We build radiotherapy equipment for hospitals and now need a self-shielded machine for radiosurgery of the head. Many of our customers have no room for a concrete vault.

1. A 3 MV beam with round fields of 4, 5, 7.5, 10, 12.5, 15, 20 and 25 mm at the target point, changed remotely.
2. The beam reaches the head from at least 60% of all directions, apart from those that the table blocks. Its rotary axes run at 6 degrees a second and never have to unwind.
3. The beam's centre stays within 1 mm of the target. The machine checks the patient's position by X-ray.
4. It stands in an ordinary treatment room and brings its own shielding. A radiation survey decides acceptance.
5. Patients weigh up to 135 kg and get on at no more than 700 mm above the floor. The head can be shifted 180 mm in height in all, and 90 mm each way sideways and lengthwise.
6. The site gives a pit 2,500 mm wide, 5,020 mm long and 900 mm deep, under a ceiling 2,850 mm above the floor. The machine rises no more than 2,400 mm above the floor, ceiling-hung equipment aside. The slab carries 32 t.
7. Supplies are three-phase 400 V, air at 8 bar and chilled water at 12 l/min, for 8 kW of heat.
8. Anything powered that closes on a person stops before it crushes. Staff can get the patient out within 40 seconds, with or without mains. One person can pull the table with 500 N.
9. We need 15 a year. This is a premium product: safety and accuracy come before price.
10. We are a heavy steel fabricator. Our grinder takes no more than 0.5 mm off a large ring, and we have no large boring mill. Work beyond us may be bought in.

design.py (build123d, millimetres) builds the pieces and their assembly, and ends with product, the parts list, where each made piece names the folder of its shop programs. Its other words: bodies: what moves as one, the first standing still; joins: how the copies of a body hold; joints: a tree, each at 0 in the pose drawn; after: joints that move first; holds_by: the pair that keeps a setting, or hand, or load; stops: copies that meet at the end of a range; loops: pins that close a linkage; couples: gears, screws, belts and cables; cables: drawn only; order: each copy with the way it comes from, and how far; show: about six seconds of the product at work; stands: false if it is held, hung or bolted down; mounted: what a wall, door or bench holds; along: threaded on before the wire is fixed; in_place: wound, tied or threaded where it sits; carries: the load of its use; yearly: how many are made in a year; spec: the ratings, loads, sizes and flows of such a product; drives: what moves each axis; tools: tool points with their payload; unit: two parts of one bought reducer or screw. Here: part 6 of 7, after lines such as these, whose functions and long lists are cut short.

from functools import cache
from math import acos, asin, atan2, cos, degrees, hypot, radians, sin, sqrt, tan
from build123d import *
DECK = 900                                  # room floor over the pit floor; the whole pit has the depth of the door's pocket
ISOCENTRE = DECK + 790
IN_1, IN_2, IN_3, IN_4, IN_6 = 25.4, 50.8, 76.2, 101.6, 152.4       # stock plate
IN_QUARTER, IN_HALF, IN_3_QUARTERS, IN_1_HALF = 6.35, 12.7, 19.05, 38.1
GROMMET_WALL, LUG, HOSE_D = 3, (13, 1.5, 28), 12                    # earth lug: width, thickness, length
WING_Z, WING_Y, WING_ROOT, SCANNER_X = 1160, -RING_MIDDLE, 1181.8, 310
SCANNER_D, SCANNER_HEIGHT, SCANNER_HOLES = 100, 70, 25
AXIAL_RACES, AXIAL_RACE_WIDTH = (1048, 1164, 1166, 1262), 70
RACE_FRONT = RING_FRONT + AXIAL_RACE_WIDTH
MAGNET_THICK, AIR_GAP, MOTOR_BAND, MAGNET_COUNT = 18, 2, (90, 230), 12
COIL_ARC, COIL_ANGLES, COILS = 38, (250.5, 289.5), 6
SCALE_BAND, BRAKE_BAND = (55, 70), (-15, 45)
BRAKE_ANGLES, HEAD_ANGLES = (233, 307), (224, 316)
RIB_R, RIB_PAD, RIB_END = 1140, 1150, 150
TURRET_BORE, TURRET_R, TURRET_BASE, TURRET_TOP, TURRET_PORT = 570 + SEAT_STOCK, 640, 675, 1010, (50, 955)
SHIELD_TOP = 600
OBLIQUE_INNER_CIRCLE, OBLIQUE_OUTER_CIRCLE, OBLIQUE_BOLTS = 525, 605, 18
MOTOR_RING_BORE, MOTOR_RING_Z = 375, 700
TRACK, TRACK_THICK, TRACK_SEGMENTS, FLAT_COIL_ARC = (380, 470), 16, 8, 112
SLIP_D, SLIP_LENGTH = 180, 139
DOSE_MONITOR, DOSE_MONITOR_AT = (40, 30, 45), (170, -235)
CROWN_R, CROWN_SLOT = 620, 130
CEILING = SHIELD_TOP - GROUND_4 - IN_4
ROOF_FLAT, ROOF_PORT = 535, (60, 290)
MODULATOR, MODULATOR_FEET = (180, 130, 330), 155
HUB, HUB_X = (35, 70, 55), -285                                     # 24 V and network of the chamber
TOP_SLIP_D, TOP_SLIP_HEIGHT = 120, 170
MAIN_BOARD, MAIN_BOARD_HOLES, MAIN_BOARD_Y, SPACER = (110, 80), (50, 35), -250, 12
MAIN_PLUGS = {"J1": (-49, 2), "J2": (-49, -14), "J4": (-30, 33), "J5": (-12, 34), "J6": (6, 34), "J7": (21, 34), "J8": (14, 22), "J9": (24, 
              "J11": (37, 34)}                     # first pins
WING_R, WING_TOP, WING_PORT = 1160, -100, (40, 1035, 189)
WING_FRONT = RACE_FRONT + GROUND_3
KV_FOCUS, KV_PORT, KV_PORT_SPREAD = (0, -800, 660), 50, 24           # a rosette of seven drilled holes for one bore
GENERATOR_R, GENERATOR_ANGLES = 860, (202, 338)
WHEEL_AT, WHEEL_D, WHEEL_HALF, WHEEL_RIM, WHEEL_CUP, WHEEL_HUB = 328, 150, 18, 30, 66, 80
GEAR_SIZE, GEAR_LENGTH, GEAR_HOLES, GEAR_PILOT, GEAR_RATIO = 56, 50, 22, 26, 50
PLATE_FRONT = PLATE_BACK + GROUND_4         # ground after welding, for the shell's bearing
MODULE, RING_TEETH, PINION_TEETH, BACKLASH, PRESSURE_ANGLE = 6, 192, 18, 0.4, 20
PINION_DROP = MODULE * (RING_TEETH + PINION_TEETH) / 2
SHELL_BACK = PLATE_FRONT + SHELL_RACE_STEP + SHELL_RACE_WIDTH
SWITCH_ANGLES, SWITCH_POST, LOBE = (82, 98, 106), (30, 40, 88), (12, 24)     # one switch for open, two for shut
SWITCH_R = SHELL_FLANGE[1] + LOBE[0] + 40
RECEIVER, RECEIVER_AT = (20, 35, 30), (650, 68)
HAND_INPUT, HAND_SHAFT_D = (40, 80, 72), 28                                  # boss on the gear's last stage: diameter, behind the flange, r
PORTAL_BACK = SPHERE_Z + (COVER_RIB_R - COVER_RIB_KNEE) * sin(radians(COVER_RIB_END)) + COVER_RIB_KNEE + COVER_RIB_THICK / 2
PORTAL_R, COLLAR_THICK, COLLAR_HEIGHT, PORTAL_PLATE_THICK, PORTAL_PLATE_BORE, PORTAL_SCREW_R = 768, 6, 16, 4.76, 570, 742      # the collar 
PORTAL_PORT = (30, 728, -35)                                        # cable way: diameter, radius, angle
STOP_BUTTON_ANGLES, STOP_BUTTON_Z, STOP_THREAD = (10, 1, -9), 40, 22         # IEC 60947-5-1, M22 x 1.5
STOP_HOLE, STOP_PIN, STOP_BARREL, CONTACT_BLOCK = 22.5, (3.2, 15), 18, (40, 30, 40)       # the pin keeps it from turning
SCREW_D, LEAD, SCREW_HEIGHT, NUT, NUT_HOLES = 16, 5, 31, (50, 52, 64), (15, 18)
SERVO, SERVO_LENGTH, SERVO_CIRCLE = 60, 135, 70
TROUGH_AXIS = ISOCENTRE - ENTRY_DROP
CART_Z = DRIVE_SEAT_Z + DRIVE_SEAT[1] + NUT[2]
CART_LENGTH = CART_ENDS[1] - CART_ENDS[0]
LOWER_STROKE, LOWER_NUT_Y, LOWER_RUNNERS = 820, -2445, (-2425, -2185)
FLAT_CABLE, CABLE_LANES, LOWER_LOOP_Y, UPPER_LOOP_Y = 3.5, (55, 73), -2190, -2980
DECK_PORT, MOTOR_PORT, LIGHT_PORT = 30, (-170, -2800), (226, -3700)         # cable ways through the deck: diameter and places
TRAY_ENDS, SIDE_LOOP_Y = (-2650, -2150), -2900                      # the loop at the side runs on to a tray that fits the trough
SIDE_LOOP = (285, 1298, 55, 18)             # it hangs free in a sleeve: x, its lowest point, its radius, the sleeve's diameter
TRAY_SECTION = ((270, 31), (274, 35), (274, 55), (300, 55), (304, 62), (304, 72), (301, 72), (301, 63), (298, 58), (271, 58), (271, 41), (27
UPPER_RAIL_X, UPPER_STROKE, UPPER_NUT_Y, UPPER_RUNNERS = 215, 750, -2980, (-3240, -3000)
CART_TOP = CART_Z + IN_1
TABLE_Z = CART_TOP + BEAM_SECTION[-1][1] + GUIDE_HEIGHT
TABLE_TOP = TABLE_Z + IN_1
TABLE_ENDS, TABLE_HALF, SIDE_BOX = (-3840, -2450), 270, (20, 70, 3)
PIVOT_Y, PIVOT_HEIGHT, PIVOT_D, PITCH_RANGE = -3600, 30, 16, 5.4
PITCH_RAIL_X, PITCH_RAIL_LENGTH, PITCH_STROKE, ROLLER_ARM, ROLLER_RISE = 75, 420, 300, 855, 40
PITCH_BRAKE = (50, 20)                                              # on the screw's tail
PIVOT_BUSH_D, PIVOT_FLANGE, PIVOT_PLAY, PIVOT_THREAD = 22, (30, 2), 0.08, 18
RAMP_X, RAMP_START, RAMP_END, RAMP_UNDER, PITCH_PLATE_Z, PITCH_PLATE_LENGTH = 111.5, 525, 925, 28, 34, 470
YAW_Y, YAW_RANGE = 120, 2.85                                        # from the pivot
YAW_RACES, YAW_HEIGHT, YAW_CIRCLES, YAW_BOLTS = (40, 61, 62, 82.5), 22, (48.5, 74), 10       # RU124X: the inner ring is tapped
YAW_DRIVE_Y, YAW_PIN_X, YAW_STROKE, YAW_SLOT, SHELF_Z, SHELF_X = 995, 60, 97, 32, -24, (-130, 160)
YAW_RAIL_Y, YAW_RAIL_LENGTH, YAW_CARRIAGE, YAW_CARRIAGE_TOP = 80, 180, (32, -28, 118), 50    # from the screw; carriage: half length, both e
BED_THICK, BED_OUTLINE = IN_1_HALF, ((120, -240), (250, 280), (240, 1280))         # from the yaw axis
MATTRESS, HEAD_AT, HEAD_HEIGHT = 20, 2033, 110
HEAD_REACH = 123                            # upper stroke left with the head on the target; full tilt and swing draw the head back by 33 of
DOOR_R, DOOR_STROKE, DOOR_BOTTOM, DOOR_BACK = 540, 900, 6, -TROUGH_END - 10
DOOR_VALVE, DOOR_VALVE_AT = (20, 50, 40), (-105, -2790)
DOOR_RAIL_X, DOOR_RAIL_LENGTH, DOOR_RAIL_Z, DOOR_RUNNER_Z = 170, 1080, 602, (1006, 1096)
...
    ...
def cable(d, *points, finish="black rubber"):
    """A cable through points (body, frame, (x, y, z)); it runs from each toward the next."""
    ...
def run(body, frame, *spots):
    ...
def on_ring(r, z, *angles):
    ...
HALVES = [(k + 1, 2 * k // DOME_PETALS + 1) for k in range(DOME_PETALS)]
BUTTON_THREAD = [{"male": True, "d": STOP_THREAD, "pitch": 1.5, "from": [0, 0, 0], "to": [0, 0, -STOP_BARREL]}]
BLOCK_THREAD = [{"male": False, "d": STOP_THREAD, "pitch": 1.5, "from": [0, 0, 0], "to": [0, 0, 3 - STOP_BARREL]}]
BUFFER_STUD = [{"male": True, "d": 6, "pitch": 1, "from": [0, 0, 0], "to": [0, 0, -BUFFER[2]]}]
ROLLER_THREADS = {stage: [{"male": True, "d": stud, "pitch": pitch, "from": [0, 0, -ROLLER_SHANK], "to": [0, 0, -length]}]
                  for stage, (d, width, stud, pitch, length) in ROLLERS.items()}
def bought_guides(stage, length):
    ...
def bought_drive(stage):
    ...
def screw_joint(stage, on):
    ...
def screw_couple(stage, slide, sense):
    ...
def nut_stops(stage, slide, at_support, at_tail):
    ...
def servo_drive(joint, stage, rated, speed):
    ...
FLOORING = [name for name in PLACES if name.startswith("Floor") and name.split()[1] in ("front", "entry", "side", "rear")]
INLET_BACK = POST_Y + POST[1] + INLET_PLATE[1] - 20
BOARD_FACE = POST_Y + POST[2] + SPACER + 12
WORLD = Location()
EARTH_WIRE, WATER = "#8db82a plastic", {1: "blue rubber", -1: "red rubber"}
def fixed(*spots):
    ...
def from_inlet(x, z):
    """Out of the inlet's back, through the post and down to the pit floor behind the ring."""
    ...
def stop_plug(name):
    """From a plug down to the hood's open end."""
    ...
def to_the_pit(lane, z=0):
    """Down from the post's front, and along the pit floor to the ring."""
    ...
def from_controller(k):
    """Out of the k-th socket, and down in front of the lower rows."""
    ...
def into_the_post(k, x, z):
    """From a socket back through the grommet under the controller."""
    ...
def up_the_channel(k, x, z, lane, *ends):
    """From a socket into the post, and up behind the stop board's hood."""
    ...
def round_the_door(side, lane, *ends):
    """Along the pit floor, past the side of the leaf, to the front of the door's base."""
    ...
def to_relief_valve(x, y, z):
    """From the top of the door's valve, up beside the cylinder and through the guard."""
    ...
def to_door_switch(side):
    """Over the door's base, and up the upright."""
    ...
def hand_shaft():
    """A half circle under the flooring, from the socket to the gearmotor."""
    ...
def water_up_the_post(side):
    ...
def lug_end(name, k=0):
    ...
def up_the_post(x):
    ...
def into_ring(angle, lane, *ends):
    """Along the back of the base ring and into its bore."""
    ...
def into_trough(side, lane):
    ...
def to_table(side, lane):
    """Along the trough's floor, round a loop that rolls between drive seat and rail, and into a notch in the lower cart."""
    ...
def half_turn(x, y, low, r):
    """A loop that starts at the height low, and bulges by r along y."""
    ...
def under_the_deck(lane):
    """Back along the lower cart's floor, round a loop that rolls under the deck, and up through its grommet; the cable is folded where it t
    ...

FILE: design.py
def hanging_loop():
    """Off the tray, down in a loop that rolls with the table, and up to the table's side."""
    x, low, r, sleeve = SIDE_LOOP
    tray = CART_TOP + TRAY_SECTION[-3][1] + sleeve / 2
    return [*run("lower cart", WORLD, (x, TRAY_ENDS[1], tray), (x, -2250, tray), (x, SIDE_LOOP_Y + UPPER_STROKE / 2, tray)),
            *run("upper cart", WORLD, (x, TRAY_ENDS[0] - 10, tray), (x, SIDE_LOOP_Y + 100, low + 5), *half_turn(x, SIDE_LOOP_Y, low, -r), (x, SIDE_LOOP_Y + 60, low + 2 * r + 8))]


def side_loop():
    """Round the cart's head end on to the tray, through the loop's sleeve, and over the table's side."""
    x, over = SIDE_LOOP[0], TABLE_TOP + SIDE_BOX[1] + 4
    return [*run("lower cart", WORLD, (75, -2131, 1258), (92, -2108, 1276), (130, -2088, 1284), (240, -2086, 1296), (x - 8, -2092, 1312), (x, -2115, 1318)), *hanging_loop(),
            *run("upper cart", WORLD, (x - 8, SIDE_LOOP_Y + 90, over), (260, SIDE_LOOP_Y + 100, over + 1), (240, SIDE_LOOP_Y + 75, over - 10), (235, SIDE_LOOP_Y - 40, TABLE_TOP + 14))]


def to_light(side, lane):
    """Down through a grommet in the deck, to the end of a light."""
    x, y = LIGHT_PORT[0] + 6, LIGHT_PORT[1]
    return run("upper cart", WORLD, *[(side * a, b, z) for a, b, z in ((x, y + lane, TABLE_TOP + 4), (x, y + lane, TABLE_Z), (x + 12, y + lane + 4, TABLE_Z - 14),
                                                                       (TABLE_HALF - 16, y + 25, TABLE_Z - 8), (TABLE_HALF - 12, TABLE_Y - 500, TABLE_Z - 2.5))])


def to_portal(lane):
    return [*fixed((150 + lane, -750, 35), (150 + lane, -950, 40), (152 + lane, -1130, 120), (160 + lane, -1400, 600)),
            *run("frame", AXIAL, (280 + lane, -750, 1420), *on_ring(718, 1425, -44 + lane / 10))]


def through_portal(lane):
    return run("frame", AXIAL, *[spot for z in (-30, -8, 14) for spot in on_ring(PORTAL_PORT[1] + lane, PORTAL_BACK + z, PORTAL_PORT[2])])


def button_back(k, r=PORTAL_R - 2 - CONTACT_BLOCK[2]):
    return on_ring(r, PORTAL_BACK + STOP_BUTTON_Z, STOP_BUTTON_ANGLES[k])


def into_turret(x, lane=0, spread=1):
    z = TURRET_PORT[1] + lane
    return [*run("cage", AXIAL, (spread * x, SLIP_D / 2 + 32, -RIB_PAD - IN_2 - 6), (spread * x, 160, -1196)),
            *run("cage", OBLIQUE, ((spread + 1) * x / 2, -TURRET_R - 45, z + 6), (x, -TURRET_R - 10, z), (x, -TURRET_R + 20, z), (x, 30 - TURRET_BORE, z))]


def from_oblique_drive(side, r, angle, *ends):
    """From the drive round the motor ring, and down through one of its access holes."""
    steps = int(abs(angle - 90) / 30)
    return run("cage", OBLIQUE, (side * 90, r - 10, 760), *on_ring(r + 20, 765, *[90 + (angle - 90) * k / (steps + 1) for k in range(1, steps + 1)]),
               *on_ring(OBLIQUE_INNER_CIRCLE, MOTOR_RING_TOP + 25, angle), *on_ring(OBLIQUE_INNER_CIRCLE - 3, MOTOR_RING_Z - 2, angle), *ends)


def to_generator(side):
    port = WING_PORT[2] if side < 0 else 180 - WING_PORT[2]
    tank = GENERATOR_ANGLES[side > 0]
    return run("cage", AXIAL, (side * 110, -52, -RIB_PAD - IN_2 - 6), (side * 140, -50, -RIB_PAD - IN_2 - 4), (side * 185, -45, -1160),
               *[(side * 1113 * sin(radians(a)), -38, -1113 * cos(radians(a))) for a in (17, 32, 47, 62, 77)],
               (side * 1095, -45, -110), (side * 1046, -65, -65), (side * 1038, -100, 50), (side * 1028, -150, 300),
               *on_ring(WING_PORT[1], RACE_FRONT, port), *on_ring(WING_PORT[1], WING_FRONT + 20, port), *on_ring(1035, 540, tank + 5 * side),
               *on_ring(GENERATOR_R + 130, 550, tank))


def main_plug(name, rise=0):
    return (MAIN_PLUGS[name][0] + 2, MAIN_BOARD_Y + MAIN_PLUGS[name][1] + rise, SHIELD_TOP + SPACER + 10 + rise)


def from_hub(lane):
    """Out of the hub's end, and into the way between the modulator's feet and the dose monitors."""
    x, y, z = HUB_X + lane / 2, -160 + lane / 4, SHIELD_TOP + 40
    return [(x, -HUB[1], z), (x + 5, -115, z + 10), (-230, y, z + 35), (-130, y, z + 40)]


def down_the_crown(x, z, source="hub"):
    """From the hub, the modulator, a plug of the board or the dose monitor on that side, through the shield's centre hole, and along the slot in the crown."""
    if source in MAIN_PLUGS:
        start = [main_plug(source), main_plug(source, 20)]
    elif source in SIDES:
        start = [(source * DOSE_MONITOR_AT[0], DOSE_MONITOR_AT[1] + DOSE_MONITOR[1], SHIELD_TOP + 25), (source * 135, -170, SHIELD_TOP + 20)]
    elif source == "hub":
        start = [*from_hub(x), (x - 30, -160 + x / 4, SHIELD_TOP + 65)]
    else:
        start = [(x, -MODULATOR[1], SHIELD_TOP + MODULATOR_FEET + 20), (x, -165, SHIELD_TOP + 140), (x, -165, SHIELD_TOP + 70)]
    return run("shield", OBLIQUE, *start, (x, -125, SHIELD_TOP + 34 + z / 3), (x, -70, SHIELD_TOP + 30 + z / 3), (x, -25 - z / 3, SHIELD_TOP + 5),
               (x, -15 - z / 3, CEILING + IN_4 - 5), (x, 70, CEILING + 50 - z), (x, 220, CEILING + 50 - z))


def into_chamber(plug, x, z, *ends):
    return [*down_the_crown(x, z, plug), *run("shield", OBLIQUE, (x, 530, CEILING + 50 - z), (x, 595 + z / 3, CEILING - 10), (1.3 * x, 535, 285 - z / 2), *ends)]


def behind_liner(x, z, *ends, source="hub"):
    return [*down_the_crown(x, z, source), *run("shield", OBLIQUE, (x, CROWN_R + 20, CEILING + 50 - z), *ends)]


def to_linac(side):
    x, z = side * (CROWN_SLOT / 2 - HOSE_D / 2 - 5), CEILING + 22
    return run("shield", OBLIQUE, (x, -18, SHIELD_TOP - 10), (x, -12, CEILING + IN_4 - 15), (x, 50, z + 6), (x, 130, z), (x, 540, z), (x, CROWN_R + 20, z),
               (side * 62, 725, 350), (side * 62, 738, 230), (side * 62, 738, 90), (side * 55, 738, 35))


def through_roof(x, *ends):
    return [*down_the_crown(x, 38)[:-1], *run("shield", OBLIQUE, (x, 200, CEILING + 28), (x / 2, ROOF_PORT[1] - 12, CEILING + 22),
                                                 (x / 3, ROOF_PORT[1], CEILING - 8), *ends)]


product = {
    "name": "Gyroscopic radiosurgery system",
    "yearly": 15,
    "pieces": {
        **made("Sole", STEEL, BLACK), **made("Cradle", STEEL, BLACK), **made("Foot cheek", STEEL, BLACK), **made("Foot gusset", STEEL, BLACK),
        **made("Ring web top", STEEL, DARK), **made("Ring web bottom", STEEL, DARK),
        **made("Front rim cover", EXTRUDED, DARK), **made("Rear rim cover", EXTRUDED, DARK), **made("Bridge cover", "PA12", DARK),
        **made("Wing arm", STEEL, BLACK), **made("Wing hood", "PA12", BLACK), "Hood insert": {"bought": "INSERT M5x8"},
        **bought("Zone scanner", SCANNER, "black plastic", "PC", 700, "Zone scanner screw"),
        **bought("Axial outer race", "four-point ball slewing bearing 2096 x 2524 x 70 with centring spigots, ground and sealed", "steel", "steel", 386000),
        **bought("Axial inner race", "four-point ball slewing bearing 2096 x 2524 x 70 with centring spigots, ground and sealed", "steel", "steel", 440000),
        **bought("Axial coil pack", "torque motor segment, six potted coils, 400 V 22 A, 3190 N rated", "black plastic", "steel", 41000, "Coil bolt"),
        **bought("Axial brake", "spring-applied shoe brake 24 V 60 W, 5 kN", "blackened steel", "steel", 6000, "Brake bolt"),
        **made("Axial head block", ALLOY, "aluminium"),
        **bought("Axial read head", "absolute ring encoder read head 5 V", "black plastic", "aluminium", 40),
        **made("Cage flange top", STEEL, DARK), **made("Cage flange bottom", STEEL, DARK), **made("Cage drum", STEEL, DARK),
        **made("Lower petal", STEEL, DARK), **made("Upper petal right", STEEL, DARK), **made("Upper petal left", STEEL, DARK),
        **made("Cage rib", STEEL, DARK), **made("Short rib", STEEL, DARK), **made("Cage strap", STEEL, DARK), **made("Cage hub", STEEL, DARK),
        **made("Turret", STEEL, DARK), **made("Motor ring", STEEL, DARK), **made("Turret lid", FORMED, DARK),
        **bought("Axial magnet", "torque motor magnet segment, NdFeB on a curved steel back", "nickel", "steel", 11000),
        **bought("Axial scale", "absolute encoder tape, self-adhesive, 15 wide", "steel", "stainless steel", 750),
        **bought("Oblique outer race", "four-point ball slewing bearing 980 x 1280 x 75 with centring spigot, ground and sealed", "steel", "steel", 142000),
        **bought("Oblique inner race", "four-point ball slewing bearing 980 x 1280 x 75 with centring spigot, ground and sealed", "steel", "steel", 118000),
        **bought("Oblique scale", "absolute encoder tape, self-adhesive, 12 wide", "steel", "stainless steel", 270),
        **bought("Oblique coil pack", "axial-flux motor segment, six potted coils, 400 V 9.5 A, 2200 N rated", "black plastic", "steel", 37000, "Oblique coil screw"),
        **bought("Oblique brake", "spring-applied shoe brake 24 V 40 W, 3 kN", "blackened steel", "steel", 5000, "Oblique brake screw"),
        **bought("Oblique drive", "servo amplifier 400 V 20 A, 40 A peak, with safe torque off and brake output", "aluminium", "aluminium", 1900),
        **bought("Oblique read head", "absolute ring encoder read head 5 V", "black plastic", "aluminium", 40),
        **made("Oblique head post", ALLOY, "aluminium"),
        **bought("Axial slip rotor", "slip ring, 6 x 63 A, 24 x 5 A and Ethernet, with two-way water union", "aluminium", "aluminium", 4000),
        **bought("Axial slip stator", "slip ring, 6 x 63 A, 24 x 5 A and Ethernet, with two-way water union", "black plastic", "aluminium", 5000,
                 threads=stud_threads("Axial slip stator", "Rear buffer")),
        **made("Shield barrel", STEEL, WHITE), **made("Shield petal", STEEL, WHITE), **made("Shield shoulder", STEEL, WHITE),
        **made("Shield top", STEEL, WHITE), **made("Shield crown", STEEL, WHITE),
        **made("Linac block", STEEL, WHITE), **made("Backscatter block", STEEL, WHITE), **made("Beam stop face", STEEL, WHITE), **made("Beam stop back", STEEL, WHITE),
        **bought("Beam stop core", f"plug of {TUNGSTEN}", "steel", "tungsten", 54100, "Core screw"),
        **made("Trim weight", STEEL, WHITE), **made("Shield lip", STEEL, WHITE), **made("Centring ring", STEEL, WHITE), **made("Aiming lug", STEEL, WHITE),
        **made("Cap leg", MILD, WHITE), **made("Hole cap", MILD, WHITE), **made("kV shield", MILD, WHITE), **made("Scanner bracket", EXTRUDED, "aluminium"),
        **bought("Dose monitor", "dose monitor 24 V 3 W: 400 V chamber bias, electrometer, preset counter and beam-off relay", "aluminium", "aluminium", 250),
        **made("Liner right", FORMED, WHITE), **made("Liner left", FORMED, WHITE), **made("Liner roof", FORMED, WHITE), **made("Port sleeve", EXTRUDED, "aluminium"),
        **made("Head liner", FORMED, WHITE), **bought("Liner spacer", "spacer sleeve 6.4 x 12 x 40", "aluminium", "aluminium", 9),
        **bought("Port lamp", "LED lamp disc 130, green, 24 V 3 W", "#b8f07a plastic", "PC", 150),
        **bought("kV panel", "flat-panel X-ray detector 430 x 430, 24 V 30 W", "#ececea plastic", "aluminium", 7000),
        **bought("MV detector", "megavolt scintillator detector 24 V 15 W", "#ececea plastic", "aluminium", 2000),
        **bought("Chamber scanner", SCANNER, "black plastic", "PC", 700, "Chamber scanner screw"),
        **bought("Speaker", "intercom speaker with amplifier 24 V 5 W", "black plastic", "ABS", 200),
        **bought("Microphone", "intercom microphone with amplifier 24 V 0.5 W", "white plastic", "ABS", 40),
        **bought("Chamber hub", "distributor 24 V 8 A with fused outlets and network switch", "aluminium", "aluminium", 600),
        **bought("Oblique magnet", "axial-flux motor magnet segment, NdFeB on a steel back", "nickel", "steel", 3600),
        **bought("Modulator", "water-cooled pulse modulator 400 V 8 kW with gun supply and two-channel beam permit", "aluminium", "aluminium", 45000, "Top rotor screw"),
        **bought("Magnetron", "water-cooled S-band magnetron 2998 MHz 1.5 MW with magnet and circulator", "copper", "steel", 24000),
        **made("Collimator board", "FR4", "green plastic"),
        **bought("Main board spacer", "nylon spacer 3.2 x 6 x 12", "white plastic", "PA6", 0.3),
        **bought("Oblique slip rotor", "slip ring, 4 x 32 A, 12 x 5 A and Ethernet, with two-way water union", "aluminium", "aluminium", 1800),
        **bought("Oblique slip stator", "slip ring, 4 x 32 A, 12 x 5 A and Ethernet, with two-way water union", "black plastic", "aluminium", 2800,
                 threads=stud_threads("Oblique slip stator", "Top buffer")),
        **bought("Rear buffer", "rubber buffer 20 x 20, type B, M6, 40 Shore", "black rubber", "rubber NR", 14, "Slip stator screw", threads=BUFFER_STUD),
        **bought("Top buffer", "rubber buffer 20 x 20, type B, M6, 40 Shore", "black rubber", "rubber NR", 14, "Top stator screw", threads=BUFFER_STUD),
        **made("Shield tube", STEEL, WHITE), **made("Shield flange", STEEL, WHITE), **made("Wing plate", STEEL, WHITE), **made("Counterweight", MILD, WHITE),
        **bought("kV tube", "diagnostic X-ray tube 125 kV in its housing, with cradle", "#ececea paint", "aluminium", 22000),
        **bought("kV generator", "X-ray generator tank 400 V, 65 kV", "aluminium", "aluminium", 14000),
        **bought("Collimator base", f"body of {TUNGSTEN}", "steel", "tungsten", 158100, "Linac screw", "Dome screw", "Dome cap screw", "Step screw", "Ion chamber screw", "Saddle screw"),
        **bought("Collimator dome", f"dome of {TUNGSTEN}", "steel", "tungsten", 57500, "Gear bracket screw", "Wheel head screw", "Camera screw"),
        **bought("Dome cap", f"cap of {TUNGSTEN}", "steel", "tungsten", 37900),
        **bought("Collimator wheel", f"wheel of {TUNGSTEN}", "steel", "tungsten", 13200),
        **bought("Dome dowel", "dowel pin ISO 8734 10 m6 x 30", "steel", "steel", 18),
        **bought("Collimator washer", "hardened heavy washer DIN 6340, 13 x 35 x 5", "blackened steel", "steel", 33),
        **bought("Beam mirror", "mirror of aluminised polyimide foil on a 45 degree frame, 9 mm", "chrome", "aluminium", 0.5),
        **bought("Linac", "sealed S-band accelerating tube 3 MV with gun, target and water jacket", "copper", "copper", 26000),
        **bought("Ion chamber", "sealed transmission ion chamber with two independent cells, 400 V", "aluminium", "aluminium", 120),
        **bought("Wheel tape", "magnetic encoder tape, self-adhesive, 10 wide", "black plastic", "stainless steel", 20),
        **made("Wheel shaft", "alloy steel 42CrMo4", "steel"), **made("Wheel bushing", "phosphor bronze", "bronze"),
        **made("Wheel coupling", "stainless steel 303", "stainless steel"), **made("Gear bracket", EXTRUDED, "aluminium"),
        **bought("Wheel gear housing", "strain wave gearbox size 14, 50:1, 5.4 N m", "aluminium", "aluminium", 330, "Wheel gear screw", "Wheel motor screw"),
        **bought("Wheel flexspline", "strain wave gearbox size 14, 50:1, 5.4 N m", "steel", "steel", 110),
        **bought("Wheel wave generator", "strain wave gearbox size 14, 50:1, 5.4 N m", "steel", "steel", 60,
                 threads=[{"male": False, "d": 3, "pitch": 0.5, "from": [10, 0, 40], "to": [4, 0, 40]}]),
        **bought("Wheel motor stator", "servomotor 40 mm, 24 V 50 W, 0.16 N m, with Hall sensors", "black plastic", "aluminium", 330),
        **bought("Wheel motor rotor", "servomotor 40 mm, 24 V 50 W, 0.16 N m, with Hall sensors", "steel", "steel", 110),
        **bought("Wheel read head", "magnetic encoder read head 5 V", "black plastic", "zinc", 25),
        **bought("Patient camera", "board camera 5 V in a case", "black plastic", "aluminium", 20),
        **made("Laser saddle", "PA12", "black plastic"), **bought("Alignment laser", "laser module 16 mm, 5 V 1 mW, with turning mirror", "black plastic", "aluminium", 70),
        **made("Entry ring", STEEL, WHITE), **made("Entry arm", STEEL, WHITE), **made("Entry plate", STEEL, WHITE),
        **made("Trough", STEEL, BLACK, inside=WHITE), **made("Switch post", MILD, WHITE),
        **bought("Shell switch", SAFETY_SWITCH, "yellow plastic", "PBT-GF30", 60),
        **bought("Shell inner race", "ball slewing bearing 864 x 1164 x 85 with outer teeth, module 6", "blackened steel", "steel", 102000),
        **bought("Shell gear race", "ball slewing bearing 864 x 1164 x 85 with outer teeth, module 6", "blackened steel", "steel", 155000, "Shell bolt"),
        **made("Shell flange", STEEL, BLACK), **made("Shell", STEEL, WHITE), **made("Shell end ring", STEEL, BLACK),
        **bought("Shell edge", SAFETY_EDGE, "black rubber", "rubber EPDM", 750), **bought("Door edge", f"curved {SAFETY_EDGE}", "black rubber", "rubber EPDM", 1000),
        **bought("Edge receiver", "radio receiver for four safety edges and the wrap's buckles, 24 V 1 W, two safe outputs for each", "yellow plastic", "ABS", 120),
        **bought("Crank socket", "floor socket of the hand drive, hexagon 12, self-holding, with flexible shaft for 30 N m", "stainless steel", "aluminium", 500, "Crank socket screw"),
        **bought("Shell gearmotor", SHELL_DRIVE, "black paint", "steel", 22000),
        **bought("Shell gearmotor shaft", SHELL_DRIVE, "steel", "steel", 1800, "Pinion screw"),
        **made("Pinion", "alloy steel 42CrMo4", "steel"), **bought("Pinion key", "parallel key DIN 6885 A 10 x 8 x 56", "steel", "steel", 34),
        **made("Pinion washer", MILD, "zinc steel"),
        **{key: value for name in (*PANELS, "Sight panel", "Sight panel left") for key, value in made(name, FORMED, WHITE).items()},
        **{key: value for name in HOOPS for key, value in made(name, EXTRUDED, BLACK).items()},
        **made("Cover rib", EXTRUDED, WHITE), **made("Rib spacer", ALLOY, "aluminium"),
        **made("Portal collar", EXTRUDED, WHITE), **made("Portal plate", FORMED, WHITE), **made("Diffuser", "acrylic", "#f0f0f2 plastic"),
        **bought("Portal LED ring", "LED strip 24 V 60 W, self-adhesive, side-bending", "white plastic", "silicone", 250),
        **bought("Stop knob", "emergency stop button 22 mm, 70 mm palm knob, twist to release", "#c0281e plastic", "PA6", 70, threads=BUTTON_THREAD),
        **bought("Stop button", "emergency stop button 22 mm, twist to release", "#c0281e plastic", "PA6", 45, threads=BUTTON_THREAD),
        **bought("Release button", "push button 22 mm, spring return, patient release", "#c0281e plastic", "PA6", 35, threads=BUTTON_THREAD),
        **bought("Contact block", "contact block with ring nut M22, two NC and two NO contacts 24 V", "black plastic", "PA6", 30, threads=BLOCK_THREAD),
        **made("Drive seat", MILD, BLACK), **made("Rail seat", MILD, BLACK), **bought("Rail pin", "dowel pin ISO 8734 5 m6 x 16", "steel", "steel", 2.5),
        **bought_guides("Lower", CART_LENGTH), **bought_guides("Upper", CART_LENGTH), **bought_guides("Pitch", PITCH_RAIL_LENGTH),
        **{key: value for stage in STAGES for key, value in bought_drive(stage).items()},
        **made("Cart floor", ALLOY, BLACK), **made("Cart beam", ALLOY, BLACK), **made("Nut riser", ALLOY, "aluminium"), **made("Table deck", ALLOY, BLACK),
        **made("Cable tray", EXTRUDED, BLACK), **made("Table side", EXTRUDED, BLACK), **made("Edge strip", FORMED, BLACK),
        **made("Table end", ALLOY, BLACK), **made("Table keel", ALLOY, BLACK), **made("Table handle", EXTRUDED, BLACK),
        **bought("Table light", "LED strip 24 V 10 W, self-adhesive", "white plastic", "silicone", 40),
        **bought("Table edge", SAFETY_EDGE, "black rubber", "rubber EPDM", 350),
        **made("Pivot lug", ALLOY, BLACK), **made("Pivot bushing", "phosphor bronze", "bronze"),
        **bought("Pivot screw", "shoulder screw ISO 7379 16 x 30, M12", "blackened steel", "steel", 95,
                 threads=[{"male": True, "d": 12, "pitch": 1.75, "from": [0, 0, 0], "to": [0, 0, -PIVOT_THREAD]}]),
        **made("Pitch carriage", "steel C45", "blackened steel"),
        **bought("Pitch roller", "cam follower KRV22, full complement, 11 kN static, M10 x 1 stud", "steel", "steel", 46, threads=ROLLER_THREADS["Pitch"]),
        **bought("Pitch brake", "spring-applied disc brake 24 V 8 W, 2 N m, bore 10 with flat", "blackened steel", "steel", 260),
        **made("Pitch beam", STEEL, BLACK), **made("Ramp", "wear steel 450 HB", BLACK), **made("Pitch plate", STEEL, BLACK), **made("Yaw shelf", STEEL, BLACK),
        **made("Bed pad", "acetal (POM)", "black plastic"),
        **bought_guides("Yaw", YAW_RAIL_LENGTH), **made("Yaw carriage", ALLOY, "aluminium"),
        **bought("Yaw roller", "cam follower KR19, M8 stud", "steel", "steel", 29, threads=ROLLER_THREADS["Yaw"]),
        **bought("Yaw inner race", "crossed roller bearing RU124X, 80 x 165 x 22", "steel", "steel", 1100, "Bed screw"),
        **bought("Yaw outer race", "crossed roller bearing RU124X, 80 x 165 x 22", "steel", "steel", 1500),
        **made("Inner shim", "stainless steel 304", "stainless steel"), **made("Outer shim", "stainless steel 304", "stainless steel"),
        **made("Bed plate", ALLOY, "black anodised aluminium"),
        **bought("Head board", "radiotherapy couch extension, carbon-fibre sandwich, with threaded inserts", "black plastic", "carbon fibre", 4150, "Head board screw", "Mask clamp screw"),
        **bought("Mask clamp", "locking bar for thermoplastic head masks, three push-pin seats", "black plastic", "PC", 60),
        **bought("Mattress", "couch mattress, vinyl over foam, with hook-and-loop tape", "#f0eff2 plastic", "foam", 2200),
        **bought("Arm wrap", "patient wrap for body and arms, with hook-and-loop tape and two switched buckles with radio sender", "black plastic", "PA6", 900),
        **bought("Head rest", "radiotherapy head cushion, with hook-and-loop tape", "#f0eff2 plastic", "foam", 150),
        **made("Door leaf", STEEL, BLACK), **made("Door lug", STEEL, BLACK), **bought_guides("Door", DOOR_RAIL_LENGTH),
        **made("Door base", STEEL, BLACK), **made("Door upright", STEEL, BLACK), **made("Door brace", STEEL, BLACK),
        **made("Door flag", MILD, BLACK), **bought("Door switch", SAFETY_SWITCH, "yellow plastic", "PBT-GF30", 60), **made("Door sill", EXTRUDED, BLACK),
        **bought("Door valve", "5/3 solenoid valve G1/4, exhaust centre, 24 V 2 x 2 W, with silencers", "aluminium", "aluminium", 400),
        **bought("Door cylinder", "pneumatic cylinder ISO 15552, bore 100, stroke 900, cushioned, with a throttle for each way, vented rod side and end switches", "aluminium", "aluminium", 11000),
        **bought("Door piston", "pneumatic cylinder ISO 15552, bore 100, stroke 900, cushioned, with a throttle for each way, vented rod side and end switches", "chrome", "steel", 4900,
                 threads=[{"male": True, "d": 20, "pitch": 1.5, "from": [0, 0, LUG_Z - IN_1], "to": [0, 0, LUG_Z - IN_1 + 40]}]),
        "Piston nut": {"bought": "ISO4035 M20x1.5"},
        **made("Guard foot", MILD, BLACK), **made("Door guard", SHEET_STEEL, BLACK), **made("Cowl", SHEET_STEEL, BLACK), **made("Cowl front", SHEET_STEEL, BLACK),
        **bought("Relief valve", "pilot-operated check valve G1/4 with hand release and exhaust throttle", "black plastic", "aluminium", 250, "Valve screw"),
        **made("Floor beam", MILD, DARK), **made("Floor leg", MILD, DARK), **made("Cross beam", MILD, DARK), **made("Floor bracket", MILD, DARK),
        **{key: value for name in FLOORING for key, value in made(name, FORMED, PALE).items()},
        **made("Post foot", MILD, BLACK), **made("Rear post", MILD, BLACK), **made("Inlet plate", MILD, BLACK),
        **made("Kerb", EXTRUDED, BLACK), **made("Rear shelf", MILD, BLACK), **made("Stop hood", "PA12", "black plastic"),
        **bought("Rear scanner", SCANNER, "black plastic", "PC", 700, "Rear scanner screw"),
        **bought("Inlet connector", "modular heavy-duty connector size 48B, keyed, IP65 with potted back: 400 V 63 A, motors, 24 V, signals, air", "aluminium", "aluminium", 900),
        **bought("Water coupling", "self-sealing quick coupling DN 7, M20 x 1.5, with hose elbow", "brass", "brass", 140,
                 threads=[{"male": True, "d": WATER_THREAD, "pitch": 1.5, "from": [0, 0, 0], "to": [0, 0, -12]}]),
        **made("Stop board", "FR4", "green plastic"), **bought("Stop board spacer", "nylon spacer 3.2 x 6 x 12", "white plastic", "PA6", 0.3),
        **bought("Safety controller", "safety controller IP67, 24 V 8 W, 32 safe inputs for OSSD or contacts, five pairs of safe outputs", "yellow plastic", "PBT-GF30", 900),
        **bought("Pendant column", SPRING_ARM, WHITE, "aluminium", 7500), **bought("Pendant swivel", SPRING_ARM, WHITE, "aluminium", 1200),
        **bought("Pendant arm", SPRING_ARM, WHITE, "aluminium", 3500), **bought("Pendant head", SPRING_ARM, WHITE, "aluminium", 1800),
        **bought("Pendant screen", "15 inch medical touch panel PC 24 V 40 W", "black plastic", "PC", 4200, "VESA screw", "Pendant screw"),
        **made("Pendant frame", EXTRUDED, WHITE), **made("Pendant pod", "PA12", "white plastic"),
        **bought("Pendant contact block", "contact block with ring nut M22, two NC contacts 24 V", "black plastic", "PA6", 30, threads=BLOCK_THREAD),
        **bought("Pendant stop", "emergency stop button 22 mm, twist to release", "#c0281e plastic", "PA6", 45, threads=BUTTON_THREAD),
        **{name: {"bought": f"cable grommet {d} mm", "finish": "black rubber", "material": "rubber EPDM", "grams": 10} for name, (d, wall) in GROMMETS.items() if name not in SAME},
        "Earth lug": {"bought": "crimp ring lug M6, 16 mm2", "finish": "tin", "material": "copper", "grams": 6},

        # Screws are of class 12.9 (button and countersunk heads 10.9), and go in with a medium threadlocker; earth screws go in dry.
        **{name: {"bought": f"{standard} M{d}x{length}"} for name, (standard, d, length, grip) in SCREWS.items() if name not in SAME},
    },
    "bodies": {body: every(*[name for name in PLACES if BODY[name] == body]) for body in dict.fromkeys(BODY.values())},
    "joins": [
        *join("weld", "Cradle", "Sole", (1, 1), (1, 2), (2, 1), (2, 2)), *join("weld", "Foot cheek", "Sole"),
        *join("weld", "Foot cheek", "Cradle", (1, 1), (1, 2), (2, 1), (2, 2)),
        *join("weld", "Foot gusset", "Sole", (1, 1), (2, 1), (3, 2), (4, 2)), *join("weld", "Foot gusset", "Cradle"),
        *join("weld", "Ring web top", "Ring web bottom"), *join("weld", "Cradle", "Ring web bottom"), *join("weld", "Wing arm", "Ring web bottom"),
        *join("press", "Hood insert", "Wing hood", *[(k + 1, k // 4 + 1) for k in range(8)]),       # knurled, and melted in
        *join("weld", "Cage flange top", "Cage flange bottom"), *join("weld", "Cage drum", "Cage flange top"), *join("weld", "Cage drum", "Cage flange bottom"),
        *join("weld", "Lower petal", "Cage drum", (1, 1), (2, 2)), *join("weld", "Lower petal", "Cage rib", (1, 1), (2, 1), (3, 1), (4, 1), (3, 2), (4, 2)),
        *join("weld", "Upper petal right", "Cage drum", (1, 1)), *join("weld", "Upper petal left", "Cage drum", (1, 2)),
        *join("weld", "Upper petal right", "Cage rib", (2, 2)), *join("weld", "Upper petal left", "Cage rib", (2, 2)),
        *join("weld", "Upper petal right", "Short rib"), *join("weld", "Upper petal left", "Short rib", (1, 2), (2, 1)),
        *join("weld", "Upper petal right", "Turret"), *join("weld", "Upper petal left", "Turret"), *join("weld", "Short rib", "Turret"),
        *join("weld", "Cage strap", "Lower petal", (1, 1), (1, 2), (2, 3), (2, 4)), *join("weld", "Cage hub", "Cage rib", (1, 2)),
        *join("weld", "Motor ring", "Turret"), *join("press", "Turret grommet", "Turret"),
        *join("glue", "Axial scale", "Cage drum"), *join("glue", "Oblique scale", "Oblique inner race"),
        *join("weld", "Shield petal", "Shield barrel", *HALVES), *join("weld", "Shield petal", "Shield shoulder", *HALVES),
        *join("weld", "Shield barrel", "Shield barrel", (1, 2)), *join("weld", "Shield top", "Shield shoulder"),
        *join("weld", "Shield crown", "Shield top"),
        *join("weld", "Backscatter block", "Shield barrel", (1, 1)), *join("weld", "Beam stop back", "Shield barrel", (1, 2)),
        *join("weld", "Linac block", "Backscatter block"), *join("weld", "Beam stop back", "Beam stop back", (1, 2)),
        *join("weld", "Trim weight", "Shield barrel", *[(k + 1, 2) for k in range(4)]),
        *join("weld", "Centring ring", "Shield top"), *join("weld", "Aiming lug", "Linac block"),
        *join("weld", "Shield lip", "Shield barrel", (1, 1), (1, 2), (2, 1), (2, 2)),
        *join("weld", "Port sleeve", "Liner right", (1, 1)), *join("weld", "Port sleeve", "Liner left", (2, 1)), *join("glue", "Port lamp", "Port sleeve"),
        *join("snap", "Roof grommet", "Liner roof"), *join("snap", "Head liner grommet", "Head liner"),
        *join("weld", "Shield flange", "Shield tube"), *join("weld", "Shield flange", "Shield flange", (1, 2)), *join("weld", "Wing plate", "Shield tube"),
        *join("press", "Wheel shaft", "Collimator wheel"), *join("press", "Wheel bushing", "Collimator dome"), *join("glue", "Wheel tape", "Collimator wheel"),
        *join("glue", "Alignment laser", "Laser saddle"), *join("glue", "Beam mirror", "Ion chamber"), *join("press", "Dome dowel", "Collimator base"),
        *join("weld", "Entry ring", "Entry ring", (1, 2)), *join("weld", "Entry arm", "Entry ring", (1, 1), (2, 2), (3, 2)),
        *join("weld", "Entry arm", "Entry plate"), *join("weld", "Trough", "Entry plate"), *join("weld", "Switch post", "Entry plate"),
        *join("weld", "Rail seat", "Trough"), *join("weld", "Drive seat", "Trough"),
        *join("press", "Rail pin", "Rail seat", *[(k + 1, k // len(RAIL_PINS) + 1) for k in range(2 * len(RAIL_PINS))]),
        *join("weld", "Shell", "Shell flange"), *join("weld", "Shell end ring", "Shell"), *join("glue", "Shell edge", "Shell"), *join("glue", "Door edge", "Door leaf"),
        *join("weld", "Portal plate", "Portal collar"), *join("glue", "Portal LED ring", "Portal plate"), *join("snap", "Portal grommet", "Portal plate", (1, 1)),
        *join("weld", "Cart beam", "Cart floor"), *join("weld", "Cable tray", "Cart beam", (1, 1)), *join("weld", "Table side", "Table deck"), *join("weld", "Table end", "Table deck"),
        *join("weld", "Table keel", "Table deck"), *join("weld", "Table handle", "Table deck"), *join("weld", "Pivot lug", "Table deck"),
        *join("glue", "Table light", "Table deck"), *join("glue", "Table edge", "Table end"), *join("press", "Deck grommet", "Table deck"),
        *join("press", "Light grommet", "Table deck"), *join("press", "Pivot bushing", "Pivot lug"),
        *join("weld", "Pitch beam", "Pitch plate"), *join("weld", "Ramp", "Pitch beam"), *join("weld", "Ramp", "Yaw shelf"),
        # Mattress, wrap and head rest are also held by hook-and-loop tape
        *join("rests", "Mattress", "Bed plate"), *join("rests", "Mattress", "Head board"), *join("rests", "Head rest", "Head board"),
        *join("rests", "Arm wrap", "Mattress"),
        *join("weld", "Door lug", "Door leaf"), *join("weld", "Door flag", "Door leaf"),
        *join("weld", "Door upright", "Door base"), *join("weld", "Door brace", "Door upright"), *join("weld", "Door brace", "Door base"),
        *join("weld", "Door guard", "Guard foot"), *join("weld", "Cowl", "Door guard"), *join("weld", "Cowl", "Guard foot"), *join("weld", "Cowl front", "Cowl"),
        *join("weld", "Floor leg", "Floor beam", *[(k + 1, k // len(LEG_Y) + 1) for k in range(2 * len(LEG_Y))]),
        *join("weld", "Cross beam", "Floor beam", *[(k + 1, side) for k in range(len(CROSS_BEAM_Y)) for side in (1, 2)]),
        *join("weld", "Floor ledger", "Floor beam"), *join("weld", "Floor ledger", "Cross beam", (1, 2), (2, 2)),
        *join("weld", "Floor bracket", "Floor beam", (1, 1), (2, 1), (3, 2), (4, 2)), *join("snap", "Guard grommet", "Door guard"), *join("press", "Post grommet", "Rear post"),
        *join("weld", "Rear post", "Post foot"), *join("weld", "Inlet plate", "Rear post"), *join("weld", "Rear shelf", "Rear post"),
    ],
    # A safety-rated position monitor in the supply cabinet stops the gimbals 25 before the collimator, with its block and liner, would meet the table;
    #   the beam stop clears it at all angles. It lets them turn only with the head 20 over its lowest place, and 10 short of its last each way.
    # The controller moves shell and door only with the table in, and the lower cart only with the upper one out; it stops the table 7 short of the shut door.
    "joints": [
        {"name": "axial", "type": "hinge", "on": "frame", "moves": "cage", "at": point(AXIAL, 0, 0, RACE_FRONT - AXIAL_RACE_WIDTH / 2), "axis": FRONT},
        {"name": "oblique", "type": "hinge", "on": "cage", "moves": "shield", "at": point(OBLIQUE, 0, 0, (SHIELD_TOP + TURRET_BASE) / 2), "axis": way(OBLIQUE, 0, 0, 1)},
        {"name": "wheel", "type": "hinge", "on": "shield", "moves": "wheel", "at": point(WHEEL, 0, 0, 50), "axis": way(WHEEL, 0, 0, 1)},
        {"name": "wheel rotor", "type": "hinge", "on": "shield", "moves": "wheel rotor", "at": point(GEAR, 0, 0, GEAR_LENGTH), "axis": way(WHEEL, 0, 0, 1)},
        {"name": "shell", "type": "hinge", "on": "frame", "moves": "shell", "at": point(ENTRY, 0, 0, (PLATE_FRONT + SHELL_BACK) / 2), "axis": REAR, "range": [0, 180]},
        {"name": "pinion", "type": "hinge", "on": "frame", "moves": "pinion", "at": point(GEARMOTOR, 0, 0, 55), "axis": REAR},
        {"name": "lower cart", "type": "slide", "on": "frame", "moves": "lower cart", "at": point(PLACES["Lower runner"][0]), "axis": REAR, "range": [0, LOWER_STROKE]},
        {"name": "upper cart", "type": "slide", "on": "lower cart", "moves": "upper cart", "at": point(PLACES["Upper runner"][0]), "axis": REAR, "range": [0, UPPER_STROKE]},
        {"name": "pitch", "type": "hinge", "on": "upper cart", "moves": "pitch frame", "at": point(PITCH), "axis": NEAR, "range": [0, PITCH_RANGE]},
        {"name": "pitch carriage", "type": "slide", "on": "upper cart", "moves": "pitch carriage", "at": point(CARRIAGE), "axis": FRONT, "range": [0, PITCH_STROKE]},
        {"name": "yaw", "type": "hinge", "on": "pitch frame", "moves": "bed", "at": point(BED, 0, 0, -YAW_HEIGHT / 2), "axis": UP, "range": [-YAW_RANGE, YAW_RANGE]},
        {"name": "yaw nut", "type": "slide", "on": "pitch frame", "moves": "yaw nut", "at": point(YAW_GUIDE), "axis": NEAR,
         "range": [-YAW_STROKE / 2, YAW_STROKE / 2]},
        screw_joint("Lower", "frame"), screw_joint("Upper", "lower cart"), screw_joint("Pitch", "upper cart"), screw_joint("Yaw", "pitch frame"),
        {"name": "door", "type": "slide", "on": "frame", "moves": "door", "at": point(CYLINDER, 0, 0, DOOR_STROKE), "axis": UP, "range": [0, DOOR_STROKE],
         "after": {"lower cart": LOWER_STROKE, "upper cart": UPPER_STROKE - HEAD_REACH}},
        {"name": "pendant swivel", "type": "hinge", "on": "frame", "moves": "pendant swivel", "at": point(PLACES["Pendant column"][0]), "axis": UP,
         "holds_by": ["Pendant column-1", "Pendant swivel-1"]},
        {"name": "pendant lift", "type": "hinge", "on": "pendant swivel", "moves": "pendant arm", "at": point(ELBOW), "axis": NEAR, "range": [-15, 30],
         "holds_by": ["Pendant swivel-1", "Pendant arm-1"]},
        {"name": "pendant tilt", "type": "hinge", "on": "pendant arm", "moves": "pendant", "at": point(WRIST), "axis": NEAR, "range": [-30, 15],
         "holds_by": ["Pendant arm-1", "Pendant head-1"]},
    ],
    "stops": [
        *nut_stops("Lower", "lower cart", LOWER_STROKE, 0), *nut_stops("Upper", "upper cart", UPPER_STROKE, 0),
        *nut_stops("Pitch", "pitch carriage", PITCH_STROKE, 0), *nut_stops("Yaw", "yaw nut", -YAW_STROKE / 2, YAW_STROKE / 2),
        *[{"joint": "door", "at": at, "between": ["Door piston-1", "Door cylinder-1"]} for at in (0, DOOR_STROKE)],
    ],
    "loops": [
        {"between": ["pitch frame", "pitch carriage"], "type": "slot", "at": point(PITCH, RAMP_X + IN_HALF / 2, ROLLER_ARM, ROLLER_RISE), "axis": NEAR,
         "along": way(PITCH, 0, *[low - high for low, high in zip(*ramp_slot())])},
        {"between": ["bed", "yaw nut"], "type": "slot", "at": point(BED, YAW_PIN_X, YAW_ARM, 5), "axis": UP, "along": REAR},
    ],
    "couples": [
        {"follows": "wheel rotor", "drive": "wheel", "ratio": -GEAR_RATIO, "between": ["Wheel wave generator-1", "Wheel flexspline-1"], "unit": True},
        {"follows": "pinion", "drive": "shell", "ratio": -RING_TEETH / PINION_TEETH, "between": ["Pinion-1", "Shell gear race-1"]},
        screw_couple("Lower", "lower cart", -1), screw_couple("Upper", "upper cart", -1), screw_couple("Pitch", "pitch carriage", -1), screw_couple("Yaw", "yaw nut", 1),
    ],
    "drives": [
        # Both take 30 kPa of shear in the gap. Drag is the slewing-ring catalogue's, in the worst pose.
        # Axial: 2 x 3190 N at 1.11 m, for 5150 N m of bearing drag, 100 of unbalance and 1000 to speed up; its brakes hold 11000.
        # Oblique: 2 x 2200 N at 0.425 m, for 1340 N m of drag, 50 of unbalance and 210 to speed up; its brake holds 1470.
        {"joint": "axial", "by": ["Axial coil pack-1", "Axial magnet-9"], "rated": 7080, "peak": 14160, "speed": 6, "brake": True},
        {"joint": "oblique", "by": ["Oblique coil pack-1", "Oblique magnet-1"], "rated": 1870, "peak": 3740, "speed": 6, "brake": True},
        # The board's limit of 2.5 A gives 0.14 N m at the motor; the balanced wheel asks 0.8 N m.
        {"joint": "wheel", "by": ["Wheel motor stator-1", "Wheel motor rotor-1"], "rated": 4.8, "peak": 4.8, "speed": 180, "brake": False},
        # The shell's rim runs at 86 mm/s: 0.2 s of radio, controller and brake take 17, and braking 2, of the edges' 25.
        {"joint": "shell", "by": ["Shell gearmotor-1", "Shell gearmotor shaft-1"], "rated": 3200, "peak": 5800, "speed": 10, "brake": True},
        # 1.27 N m on a lead of 5 gives 1400 N. Pitch: 0.555 m of arm and a ramp of 15 degrees at the top, for 2570 N m with the patient:
        #   2330 N on each roller.
        # The heaviest patient sags the head end by about 5; the pitch axis takes that out, by the kV images.
        servo_drive("lower cart", "Lower", 1400, 100), servo_drive("upper cart", "Upper", 1400, 100),
        servo_drive("pitch", "Pitch", 2900, 1), servo_drive("yaw", "Yaw", 1330, 2),
        # 8 bar lifts 4600 N of door. One side of the solenoid valve fills the cylinder through a check valve, which is piped in steel to its port;
        #   the other side opens that valve by its pilot, and the door sinks. In the centre both lines are vented, and the check valve holds,
        #   as it does when hose or supply fails; its hand release lets the door sink without power.
        # The throttles give 50 mm/s up, over the whole stroke, and 120 down: 0.1 s of delay takes 5, and coasting on the air 11, of the edge's 25.
        {"joint": "door", "by": ["Door cylinder-1", "Door piston-1"], "rated": 5780, "peak": 5780, "speed": 50, "brake": False},
    ],
    "tools": [{"on": "Collimator wheel-1", "at": point(BEAM, 0, 0, WHEEL_AT - WHEEL_D / 2), "payload_kg": 0},
              {"on": "Bed plate-1", "at": point(BED, 0, HEAD_AT - 810, BED_THICK), "payload_kg": 135}],
    # Supply, from a cabinet of its own through the inlet: 400 V 3~ with earth, behind a 63 A breaker and a residual-current device;
    #   24 V 30 A, fused by branch and never switched by a stop; air at 8 bar. A battery backs the 24 V and the amplifiers of shell and carts.
    # The cabinet's amplifiers feed the axial coil packs (22 A each, 44 peak), the shell's gearmotor (1.6 A, 3 peak) and the four
    #   table motors (2.8 A, 8.4 peak); each motor cable also carries that motor's earth, brake and encoder, and the pitch motor's
    #   feeds the screw's brake. Axial brakes: 24 V 2.5 A each. Axial read heads: 5 V 0.2 A each. Door valve: 24 V 0.1 A. Cylinder's end switches.
    #   Portal and table lights: 24 V 3.4 A. Pendant: 24 V 2 A, by the ceiling conduit.
    # Stop board, 24 V 0.1 A, fed on both poles through the pendant's stop button. It has two chains, one on plus and one on minus, so that a
    #   short between them blows the fuse. Each runs through its own contacts of the portal's two stop buttons to a force-guided relay. Either
    #   relay drops the safe-torque-off inputs of all amplifiers and the cabinet's contactors for brakes, door valve and beam; their break
    #   contacts are read back before each reset.
    # Safety controller, 24 V 1.8 A with what it feeds. Each guard has its own pair of inputs: two wing and two rear scanners, the chamber
    #   scanner (by both slip rings), three shell switches, two door switches, the receiver's four edges and the wrap's buckles, and the release button. Its outputs,
    #   in series with the stop board's, enable beam, gimbals, table, shell and the door's rise, each on its own.
    #   The beam needs both switches for "shell shut" and both door switches made, and all scanners clear. The gimbals need the wrap's buckles shut.
    #   A guard stops only the motion that runs into it. A pressed edge stops its axis and backs it off by 100; after the chamber scanner,
    #   the gimbals may creep back the way they came, and the table may leave.
    #   While it is held, the release button mutes the scanners and runs the way out, with or without mains: door down, shell open and table
    #   out in up to 34 s. After a stop button it lifts both carts' brakes instead, so that one person can pull them out by the handle; the hand
    #   valve lets the door sink, and a battery driver in the floor socket winds the shell open in 53 turns (20 N m; its limit of 30 puts 75 N on a reaction arm of 400).
    # Axial slip ring, 400 V behind a 25 A breaker, 24 V 8 A and signals: oblique drive (4 A in; 19 A out, 38 peak, to both coil packs; brake
    #   24 V 1.7 A, heads 5 V), the two kV generator tanks (6 A; 65 kV each to the tube) and the oblique slip ring.
    # Oblique slip ring, 400 V 14 A through the beam contactor: modulator, which pulses magnetron and gun while it has the beam permit.
    #   24 V 6 A from the battery's rail, on two rings a pole, and signals: chamber hub, which feeds detectors, dose monitors, chamber scanner,
    #   speaker, microphone, port lamps and collimator board; the scanner's two outputs and the beam permit only pass through its terminals.
    #   That board drives the wheel's motor (24 V 2.5 A peak) and gives 5 V 0.5 A to its heads, cameras and laser.
    #   The cameras' video pairs pass it by, to the hub's switch.
    # Dose: each cell of the ion chamber has a triaxial cable to a monitor of its own, which gives it 400 V and counts its charge.
    #   The relays of both lie in series in the modulator's trigger, and each opens at its count, on loss of bias or on a pulse without signal.
    # Earth: post, base ring, flooring and door frame have a wire each; cage and shield take theirs from the slip rings. Covers and
    #   carts are screwed to earthed metal on faces that are masked in painting.
    # Water, 12 l/min from a chiller, carries off 8 kW with a rise of 10 K: post, both unions, modulator, magnetron, linac, and back.
    # Cables and hoses are tied to the structure every 300 and at each end; the ties aren't drawn
    "cables": [
        cable(14, *up_the_post(9)), cable(9, *up_the_post(-9)),
        *[cable(14, *from_inlet(9 * s, 38), *into_ring(a, 0, *on_ring(1150, MOTOR_BAND[0], a))) for s, a in zip((-1, 1), COIL_ANGLES)],
        *[cable(6, *from_inlet(16 * s, 24), *into_ring(a, 0, *on_ring(1150, BRAKE_BAND[0], a))) for s, a in zip((-1, 1), BRAKE_ANGLES)],
        *[cable(5, *from_inlet(6 * s, 18), *into_ring(270 + 28 * s, 15, *on_ring(1160, -60, a - 6 * s), *on_ring(1145, -30, a + 3 * s),
                                                             *on_ring(1135, 40, a + 3.2 * s), *on_ring(1116, 62, a + s)))
          for s, a in zip((-1, 1), HEAD_ANGLES)],
        cable(12, *from_inlet(-12, -22), *fixed((-30, -500, 60), (-25, -760, 90), (0, -970, 400), (0, -1000, TROUGH_AXIS - PINION_DROP - 50))),
        cable(9, *from_inlet(-14, -37), *into_trough(-1, 0), *fixed((-148, -1285, 1208), (-110, -1274, 1210), (-30, -1290, 1196), (0, -1365, CART_Z - NUT[2] + SCREW_HEIGHT))),
        cable(FLAT_CABLE, *from_inlet(14, -24), *to_table(1, -10), *run("lower cart", WORLD, (55, -2131, 1258), (55, -2112, 1278), (56, -2080, 1283), (52, -2025, 1283), (SERVO / 2, -2000, 1283))),
        cable(FLAT_CABLE, *from_inlet(2, -18), *under_the_deck(10), *run("upper cart", WORLD, (-160, -3280, TABLE_TOP + 4)), *run("pitch frame", WORLD, (-145, -3358, 1371), (-105, -3375, 1375)),
              *run("upper cart", WORLD, (-40, -3375, 1379), (-5, -3345, TABLE_TOP + SCREW_HEIGHT), (0, -3305, TABLE_TOP + SCREW_HEIGHT))),
        cable(4, *run("upper cart", WORLD, (24, -3290, TABLE_TOP + 20), *[(47, y, TABLE_TOP + 4) for y in (-3250, -3220, -3150, -2840, -2770, -2740)],
                      (47, -2700, TABLE_TOP + 14), (PITCH_BRAKE[0] / 2, -2690, TABLE_TOP + SCREW_HEIGHT))),
        cable(FLAT_CABLE, *from_inlet(12, -37), *under_the_deck(-10), *run("upper cart", WORLD, (-181, -3400, TABLE_TOP + 4), (-183, -3440, TABLE_TOP + 5), (-188, -3495, 1364), (-165, -3530, 1385)),
              *run("pitch frame", WORLD, (-132, -3495, 1397), *[(-128, y, 1397) for y in (-3440, -3400, -2820, -2780)], (-135, -2735, 1397), (-190, -2685, 1398), (-200, -2635, 1398))),
        cable(SIDE_LOOP[3], *hanging_loop()),       # the corrugated sleeve round the next
        cable(4, *from_inlet(0, -30), *to_table(1, 10), *side_loop(),
              *run("upper cart", WORLD, *[(228, y, TABLE_TOP + 9) for y in (-3000, -3050, -3580, -3620)], (LIGHT_PORT[0] + 4, LIGHT_PORT[1] + 22, TABLE_TOP + 20)), *to_light(1, 2.5)),
        cable(4, *to_light(1, -2.5)[::-1], *run("upper cart", WORLD, *[(s * x, LIGHT_PORT[1] - 4, TABLE_TOP + z) for s in SIDES for x, z in ((222, 20), (150, 4), (80, 3))[::s]]),
              *to_light(-1, -2.5)),
        # Door: air to its valve, the working and the pilot hose, the valve's coils, and the steel pipe
        cable(8, *from_inlet(-1, -44), *round_the_door(-1, 0, (-160, -3000, 38), (DOOR_VALVE_AT[0] - 8, -2920, 45), (DOOR_VALVE_AT[0] - 8, DOOR_VALVE_AT[1] - DOOR_VALVE[1], 45)),
              finish="blue plastic"),
        cable(8, *to_relief_valve(-110, -2805, 1020), finish="blue plastic"), cable(6, *to_relief_valve(-124, -2775, 1024), finish="blue plastic"),
        cable(5, *from_inlet(-7, -32), *round_the_door(-1, 12, (-150, -3012, 42), (DOOR_VALVE_AT[0] + 8, -2925, 52), (DOOR_VALVE_AT[0] + 8, DOOR_VALVE_AT[1] - DOOR_VALVE[1], 52))),
        cable(8, *fixed((52 - COWL_HALF, -2775, 1008), (-170, -2770, 1005), (-132, -2720, 1005), (-122, GUARD_FRONT, 1003), (-105, -2652, 965), (-92, -2640, 880),
                        (-105, -2625, 200), (-95, CYLINDER_Y, 85), (-CYLINDER_SIZE / 2, CYLINDER_Y, 65)), finish="steel"),
        # Stop board: supply, enable, and the portal's stop buttons
        *[cable(5, *fixed((x, INLET_BACK, INLET_Z + 50), (x, INLET_BACK - 14, INLET_Z + 75), (x, BOARD_FACE + 8, STOP_PORT_Z - 20)), *stop_plug(plug)[::-1])
          for plug, x in (("J1", 28), ("J5", 21))],
        cable(6, *stop_plug("J2"), *fixed((-8, BOARD_FACE + 2, STOP_PORT_Z + 36), (0, POST_Y + 8, STOP_PORT_Z + 13), (0, POST_Y - 14, STOP_PORT_Z + 9), (10, POST_Y - 60, STOP_PORT_Z - 25)),
              *to_the_pit(10, 8), *to_portal(0), *through_portal(5), *run("frame", AXIAL, *on_ring(700, PORTAL_BACK + 50, -22), *button_back(2))),
        cable(5, *run("frame", AXIAL, *button_back(2), *button_back(2, 705), *button_back(1, 680), *button_back(0, 705), *button_back(0))),
        cable(5, *from_inlet(19, -30), *to_portal(14), *through_portal(-5), *run("frame", AXIAL, *on_ring(700, PORTAL_BACK + 30, -32), *on_ring(651, PORTAL_BACK + 10, -27))),
        # Safety controller: supply and outputs, rear, chamber and wing scanners, shell switches, edge receiver, release button, door switches
        *[cable(d, *into_the_post(k, x, -12), *fixed((2 * x, POST_Y + 34, STOP_PORT_Z - 38), (x - 22, POST_Y + 32, INLET_Z + 80), (x - 22, INLET_BACK, INLET_Z + 50)))
          for k, d, x in ((1, 6, -5), (2, 7, 5))],
        *[cable(6, *up_the_channel(k, 13 * s, 0, 22 * s, (20 * s, POST_Y + 45, WING_Z - 110), (8 * s, POST_Y + 14, WING_Z - 48), (8 * s, POST_Y - 14, WING_Z - 42),
                                   (s * (REAR_SCANNER_X - SCANNER_D / 2), POST_Y - REAR_SHELF[1] / 2, WING_Z - 20))) for s, k in zip(SIDES, (3, 0))],
        cable(5, *up_the_channel(6, 9, 9, 30, (32, POST_Y + 55, ISOCENTRE - 400), (36, POST_Y + 55, ISOCENTRE - 60), (12, POST_Y + 36, ISOCENTRE + 16),
                                 (0, POST_Y + 10, ISOCENTRE + 14), (0, SLIP_END, ISOCENTRE + 14))),
        *[cable(6, *from_controller(k), *to_the_pit(7 * s, -8),
                *fixed((s * 450, 80, 110), (s * 560, -50, 170), (s * 800, -50, 480), (s * 960, -50, 790), (s * 1025, -50, DECK - 3), (s * 1060, -52, DECK + 35),
                       (s * 1185, WING_Y, 1085), (s * 1300, WING_Y, 1135), (s * (WING_ROOT + SCANNER_X - SCANNER_D / 2), WING_Y, WING_Z - 20))) for s, k in zip(SIDES, (7, 4))],
        *[cable(5, *from_controller(9 + s), *to_the_pit(5 * s - 6, 8), *to_portal(-12 + 5 * s),
                *run("frame", ENTRY, *on_ring(700 + 5 * s, 1420, -10, 15, 40, 65), *on_ring(675, 1460, a - 2), *on_ring(SWITCH_R + 12, PLATE_FRONT + SWITCH_POST[2] + 9, a)))
          for s, a in zip((-1, 0, 1), SWITCH_ANGLES)],
        cable(6, *from_controller(11), *to_the_pit(4, 14), *to_portal(-24),
              *run("frame", ENTRY, *on_ring(684, 1420, -10, 15, 40), *on_ring(705, 1395, 60), *on_ring(RECEIVER_AT[0] + RECEIVER[0], PLATE_FRONT + 18, RECEIVER_AT[1]))),
        cable(5, *from_controller(13), *to_the_pit(14, 14), *to_portal(7), *through_portal(0),
              *run("frame", AXIAL, *on_ring(690, PORTAL_BACK + 62, -24), *on_ring(670, PORTAL_BACK + 68, -10), *button_back(1, 700), *button_back(1))),
        *[cable(5, *from_controller(k), *to_the_pit(lane), *round_the_door(1, lane, (150 + 40 * s, -3010 - lane, 32)), *to_door_switch(s))
          for s, k, lane in ((1, 14, 20), (-1, 15, 28))],
        cable(HAND_SHAFT_D, *hand_shaft()),
        cable(8, *run("pendant", WRIST, (0, KNUCKLE[1], 0), (0, KNUCKLE[1] + 30, -10), (10, KNUCKLE[1] + 70, -70)),
              *run("pendant", SCREEN_AT, (85, 75, -70), (90, 60, -SCREEN[1] / 2)), finish="white plastic"),
        cable(14, *into_turret(8), *run("cage", OBLIQUE, (0, -300, 965), (0, -TOP_SLIP_D / 2, 965))),
        cable(9, *into_turret(0, 13), *run("cage", OBLIQUE, (0, -330, 980), (0, -150, 960), (0, -TOP_SLIP_D / 2, 950))),
        cable(12, *into_turret(-8), *run("cage", OBLIQUE, *on_ring(490, 910, 250, 215, 180, 145, 110), (0, 440, MOTOR_RING_TOP + 75))),
        *[cable(9, *from_oblique_drive(s, 440, a, *on_ring(500, 682, a), *on_ring(TRACK[1], 682, a))) for s, a in ((1, 20), (-1, 160))],
        *[cable(5, *from_oblique_drive(s, 480, a, *on_ring(484, 678, a), *on_ring(474, 645, a), *on_ring(472, 628, a + 2.6 * s))) for s, a in ((1, 60), (-1, 120))],
        cable(6, *from_oblique_drive(-1, 410, 260, *on_ring(500, 685, 260), *on_ring(TRACK[1], 685, 261))),
        *[cable(10, *to_generator(s)) for s in SIDES],
        *[cable(16, *run("cage", AXIAL, *on_ring(GENERATOR_R, WING_FRONT + 170, a), *on_ring(GENERATOR_R, 690, a - 8 * s), (s * 420, -770, 680), (s * 290, *KV_FOCUS[1:]),
                         (s * 190, *KV_FOCUS[1:])), finish="grey rubber") for s, a in zip((-1, 1), GENERATOR_ANGLES)],
        cable(12, *run("shield", HEAD_TOP, (60, 35, MODULATOR[2] + 5), (70, 90, MODULATOR[2] + 12), (70, 160, MODULATOR[2] - 10), (70, 170, 280), (70, MODULATOR[1], 250))),
        cable(14, *run("shield", HEAD_TOP, (-120, MODULATOR[1], 220), (-125, 190, 200), (-105, 230, 175), (-60, 230, 175)), finish="red rubber"),
        # The cylinder's end switches, the pendant's stop button, and earth wires
        cable(5, *from_inlet(0, 13), *round_the_door(1, 10, (150, -3010, 34), *[(110, y, 34) for y in (-2930, -2890, -2740, -2700)],
                                                   (108, -2630, 90), (90, CYLINDER_Y, 132), (CYLINDER_SIZE / 2, CYLINDER_Y, 140))),
        cable(5, *run("pendant", POD_AT, (0, -POD_WALL - CONTACT_BLOCK[2], -22), (0, -POD[1] - 6, -22), (0, -POD[1] - 24, -16), (0, -POD[1] - 30, 1))),
        cable(6, *fixed((0, INLET_BACK, INLET_Z - 52), (0, INLET_BACK - 14, INLET_Z - 72)), lug_end("Earth lug")[1], finish=EARTH_WIRE),
        cable(6, *from_inlet(-8, 25), *fixed((-260, 340, 140)), *lug_end("Earth lug", 1), finish=EARTH_WIRE),
        cable(6, *from_inlet(8, 25)[:3], *fixed((400, 900, 60), (1000, 900, 120), (1130, 900, 500)), *lug_end("Earth lug", 2), finish=EARTH_WIRE),
        cable(6, *from_inlet(0, 26), *round_the_door(1, 0)[:4], *fixed((480, -2765, 20)), *lug_end("Earth lug", 3), finish=EARTH_WIRE),
        cable(6, *run("cage", OBLIQUE, (-42, -43, 968), (-160, -230, 968), (-200, -400, 940), (-160, -460, 800)), *lug_end("Cage earth lug"), finish=EARTH_WIRE),
        cable(6, *run("shield", HEAD_TOP, (128, -20, MODULATOR[2] + 5), (175, -40, MODULATOR[2] + 10), (230, -90, 290), (275, -150, 90)), *lug_end("Shield earth lug"),
              finish=EARTH_WIRE),
        # Cooling water
        *[cable(HOSE_D, *water_up_the_post(s), finish=colour) for s, colour in WATER.items()],
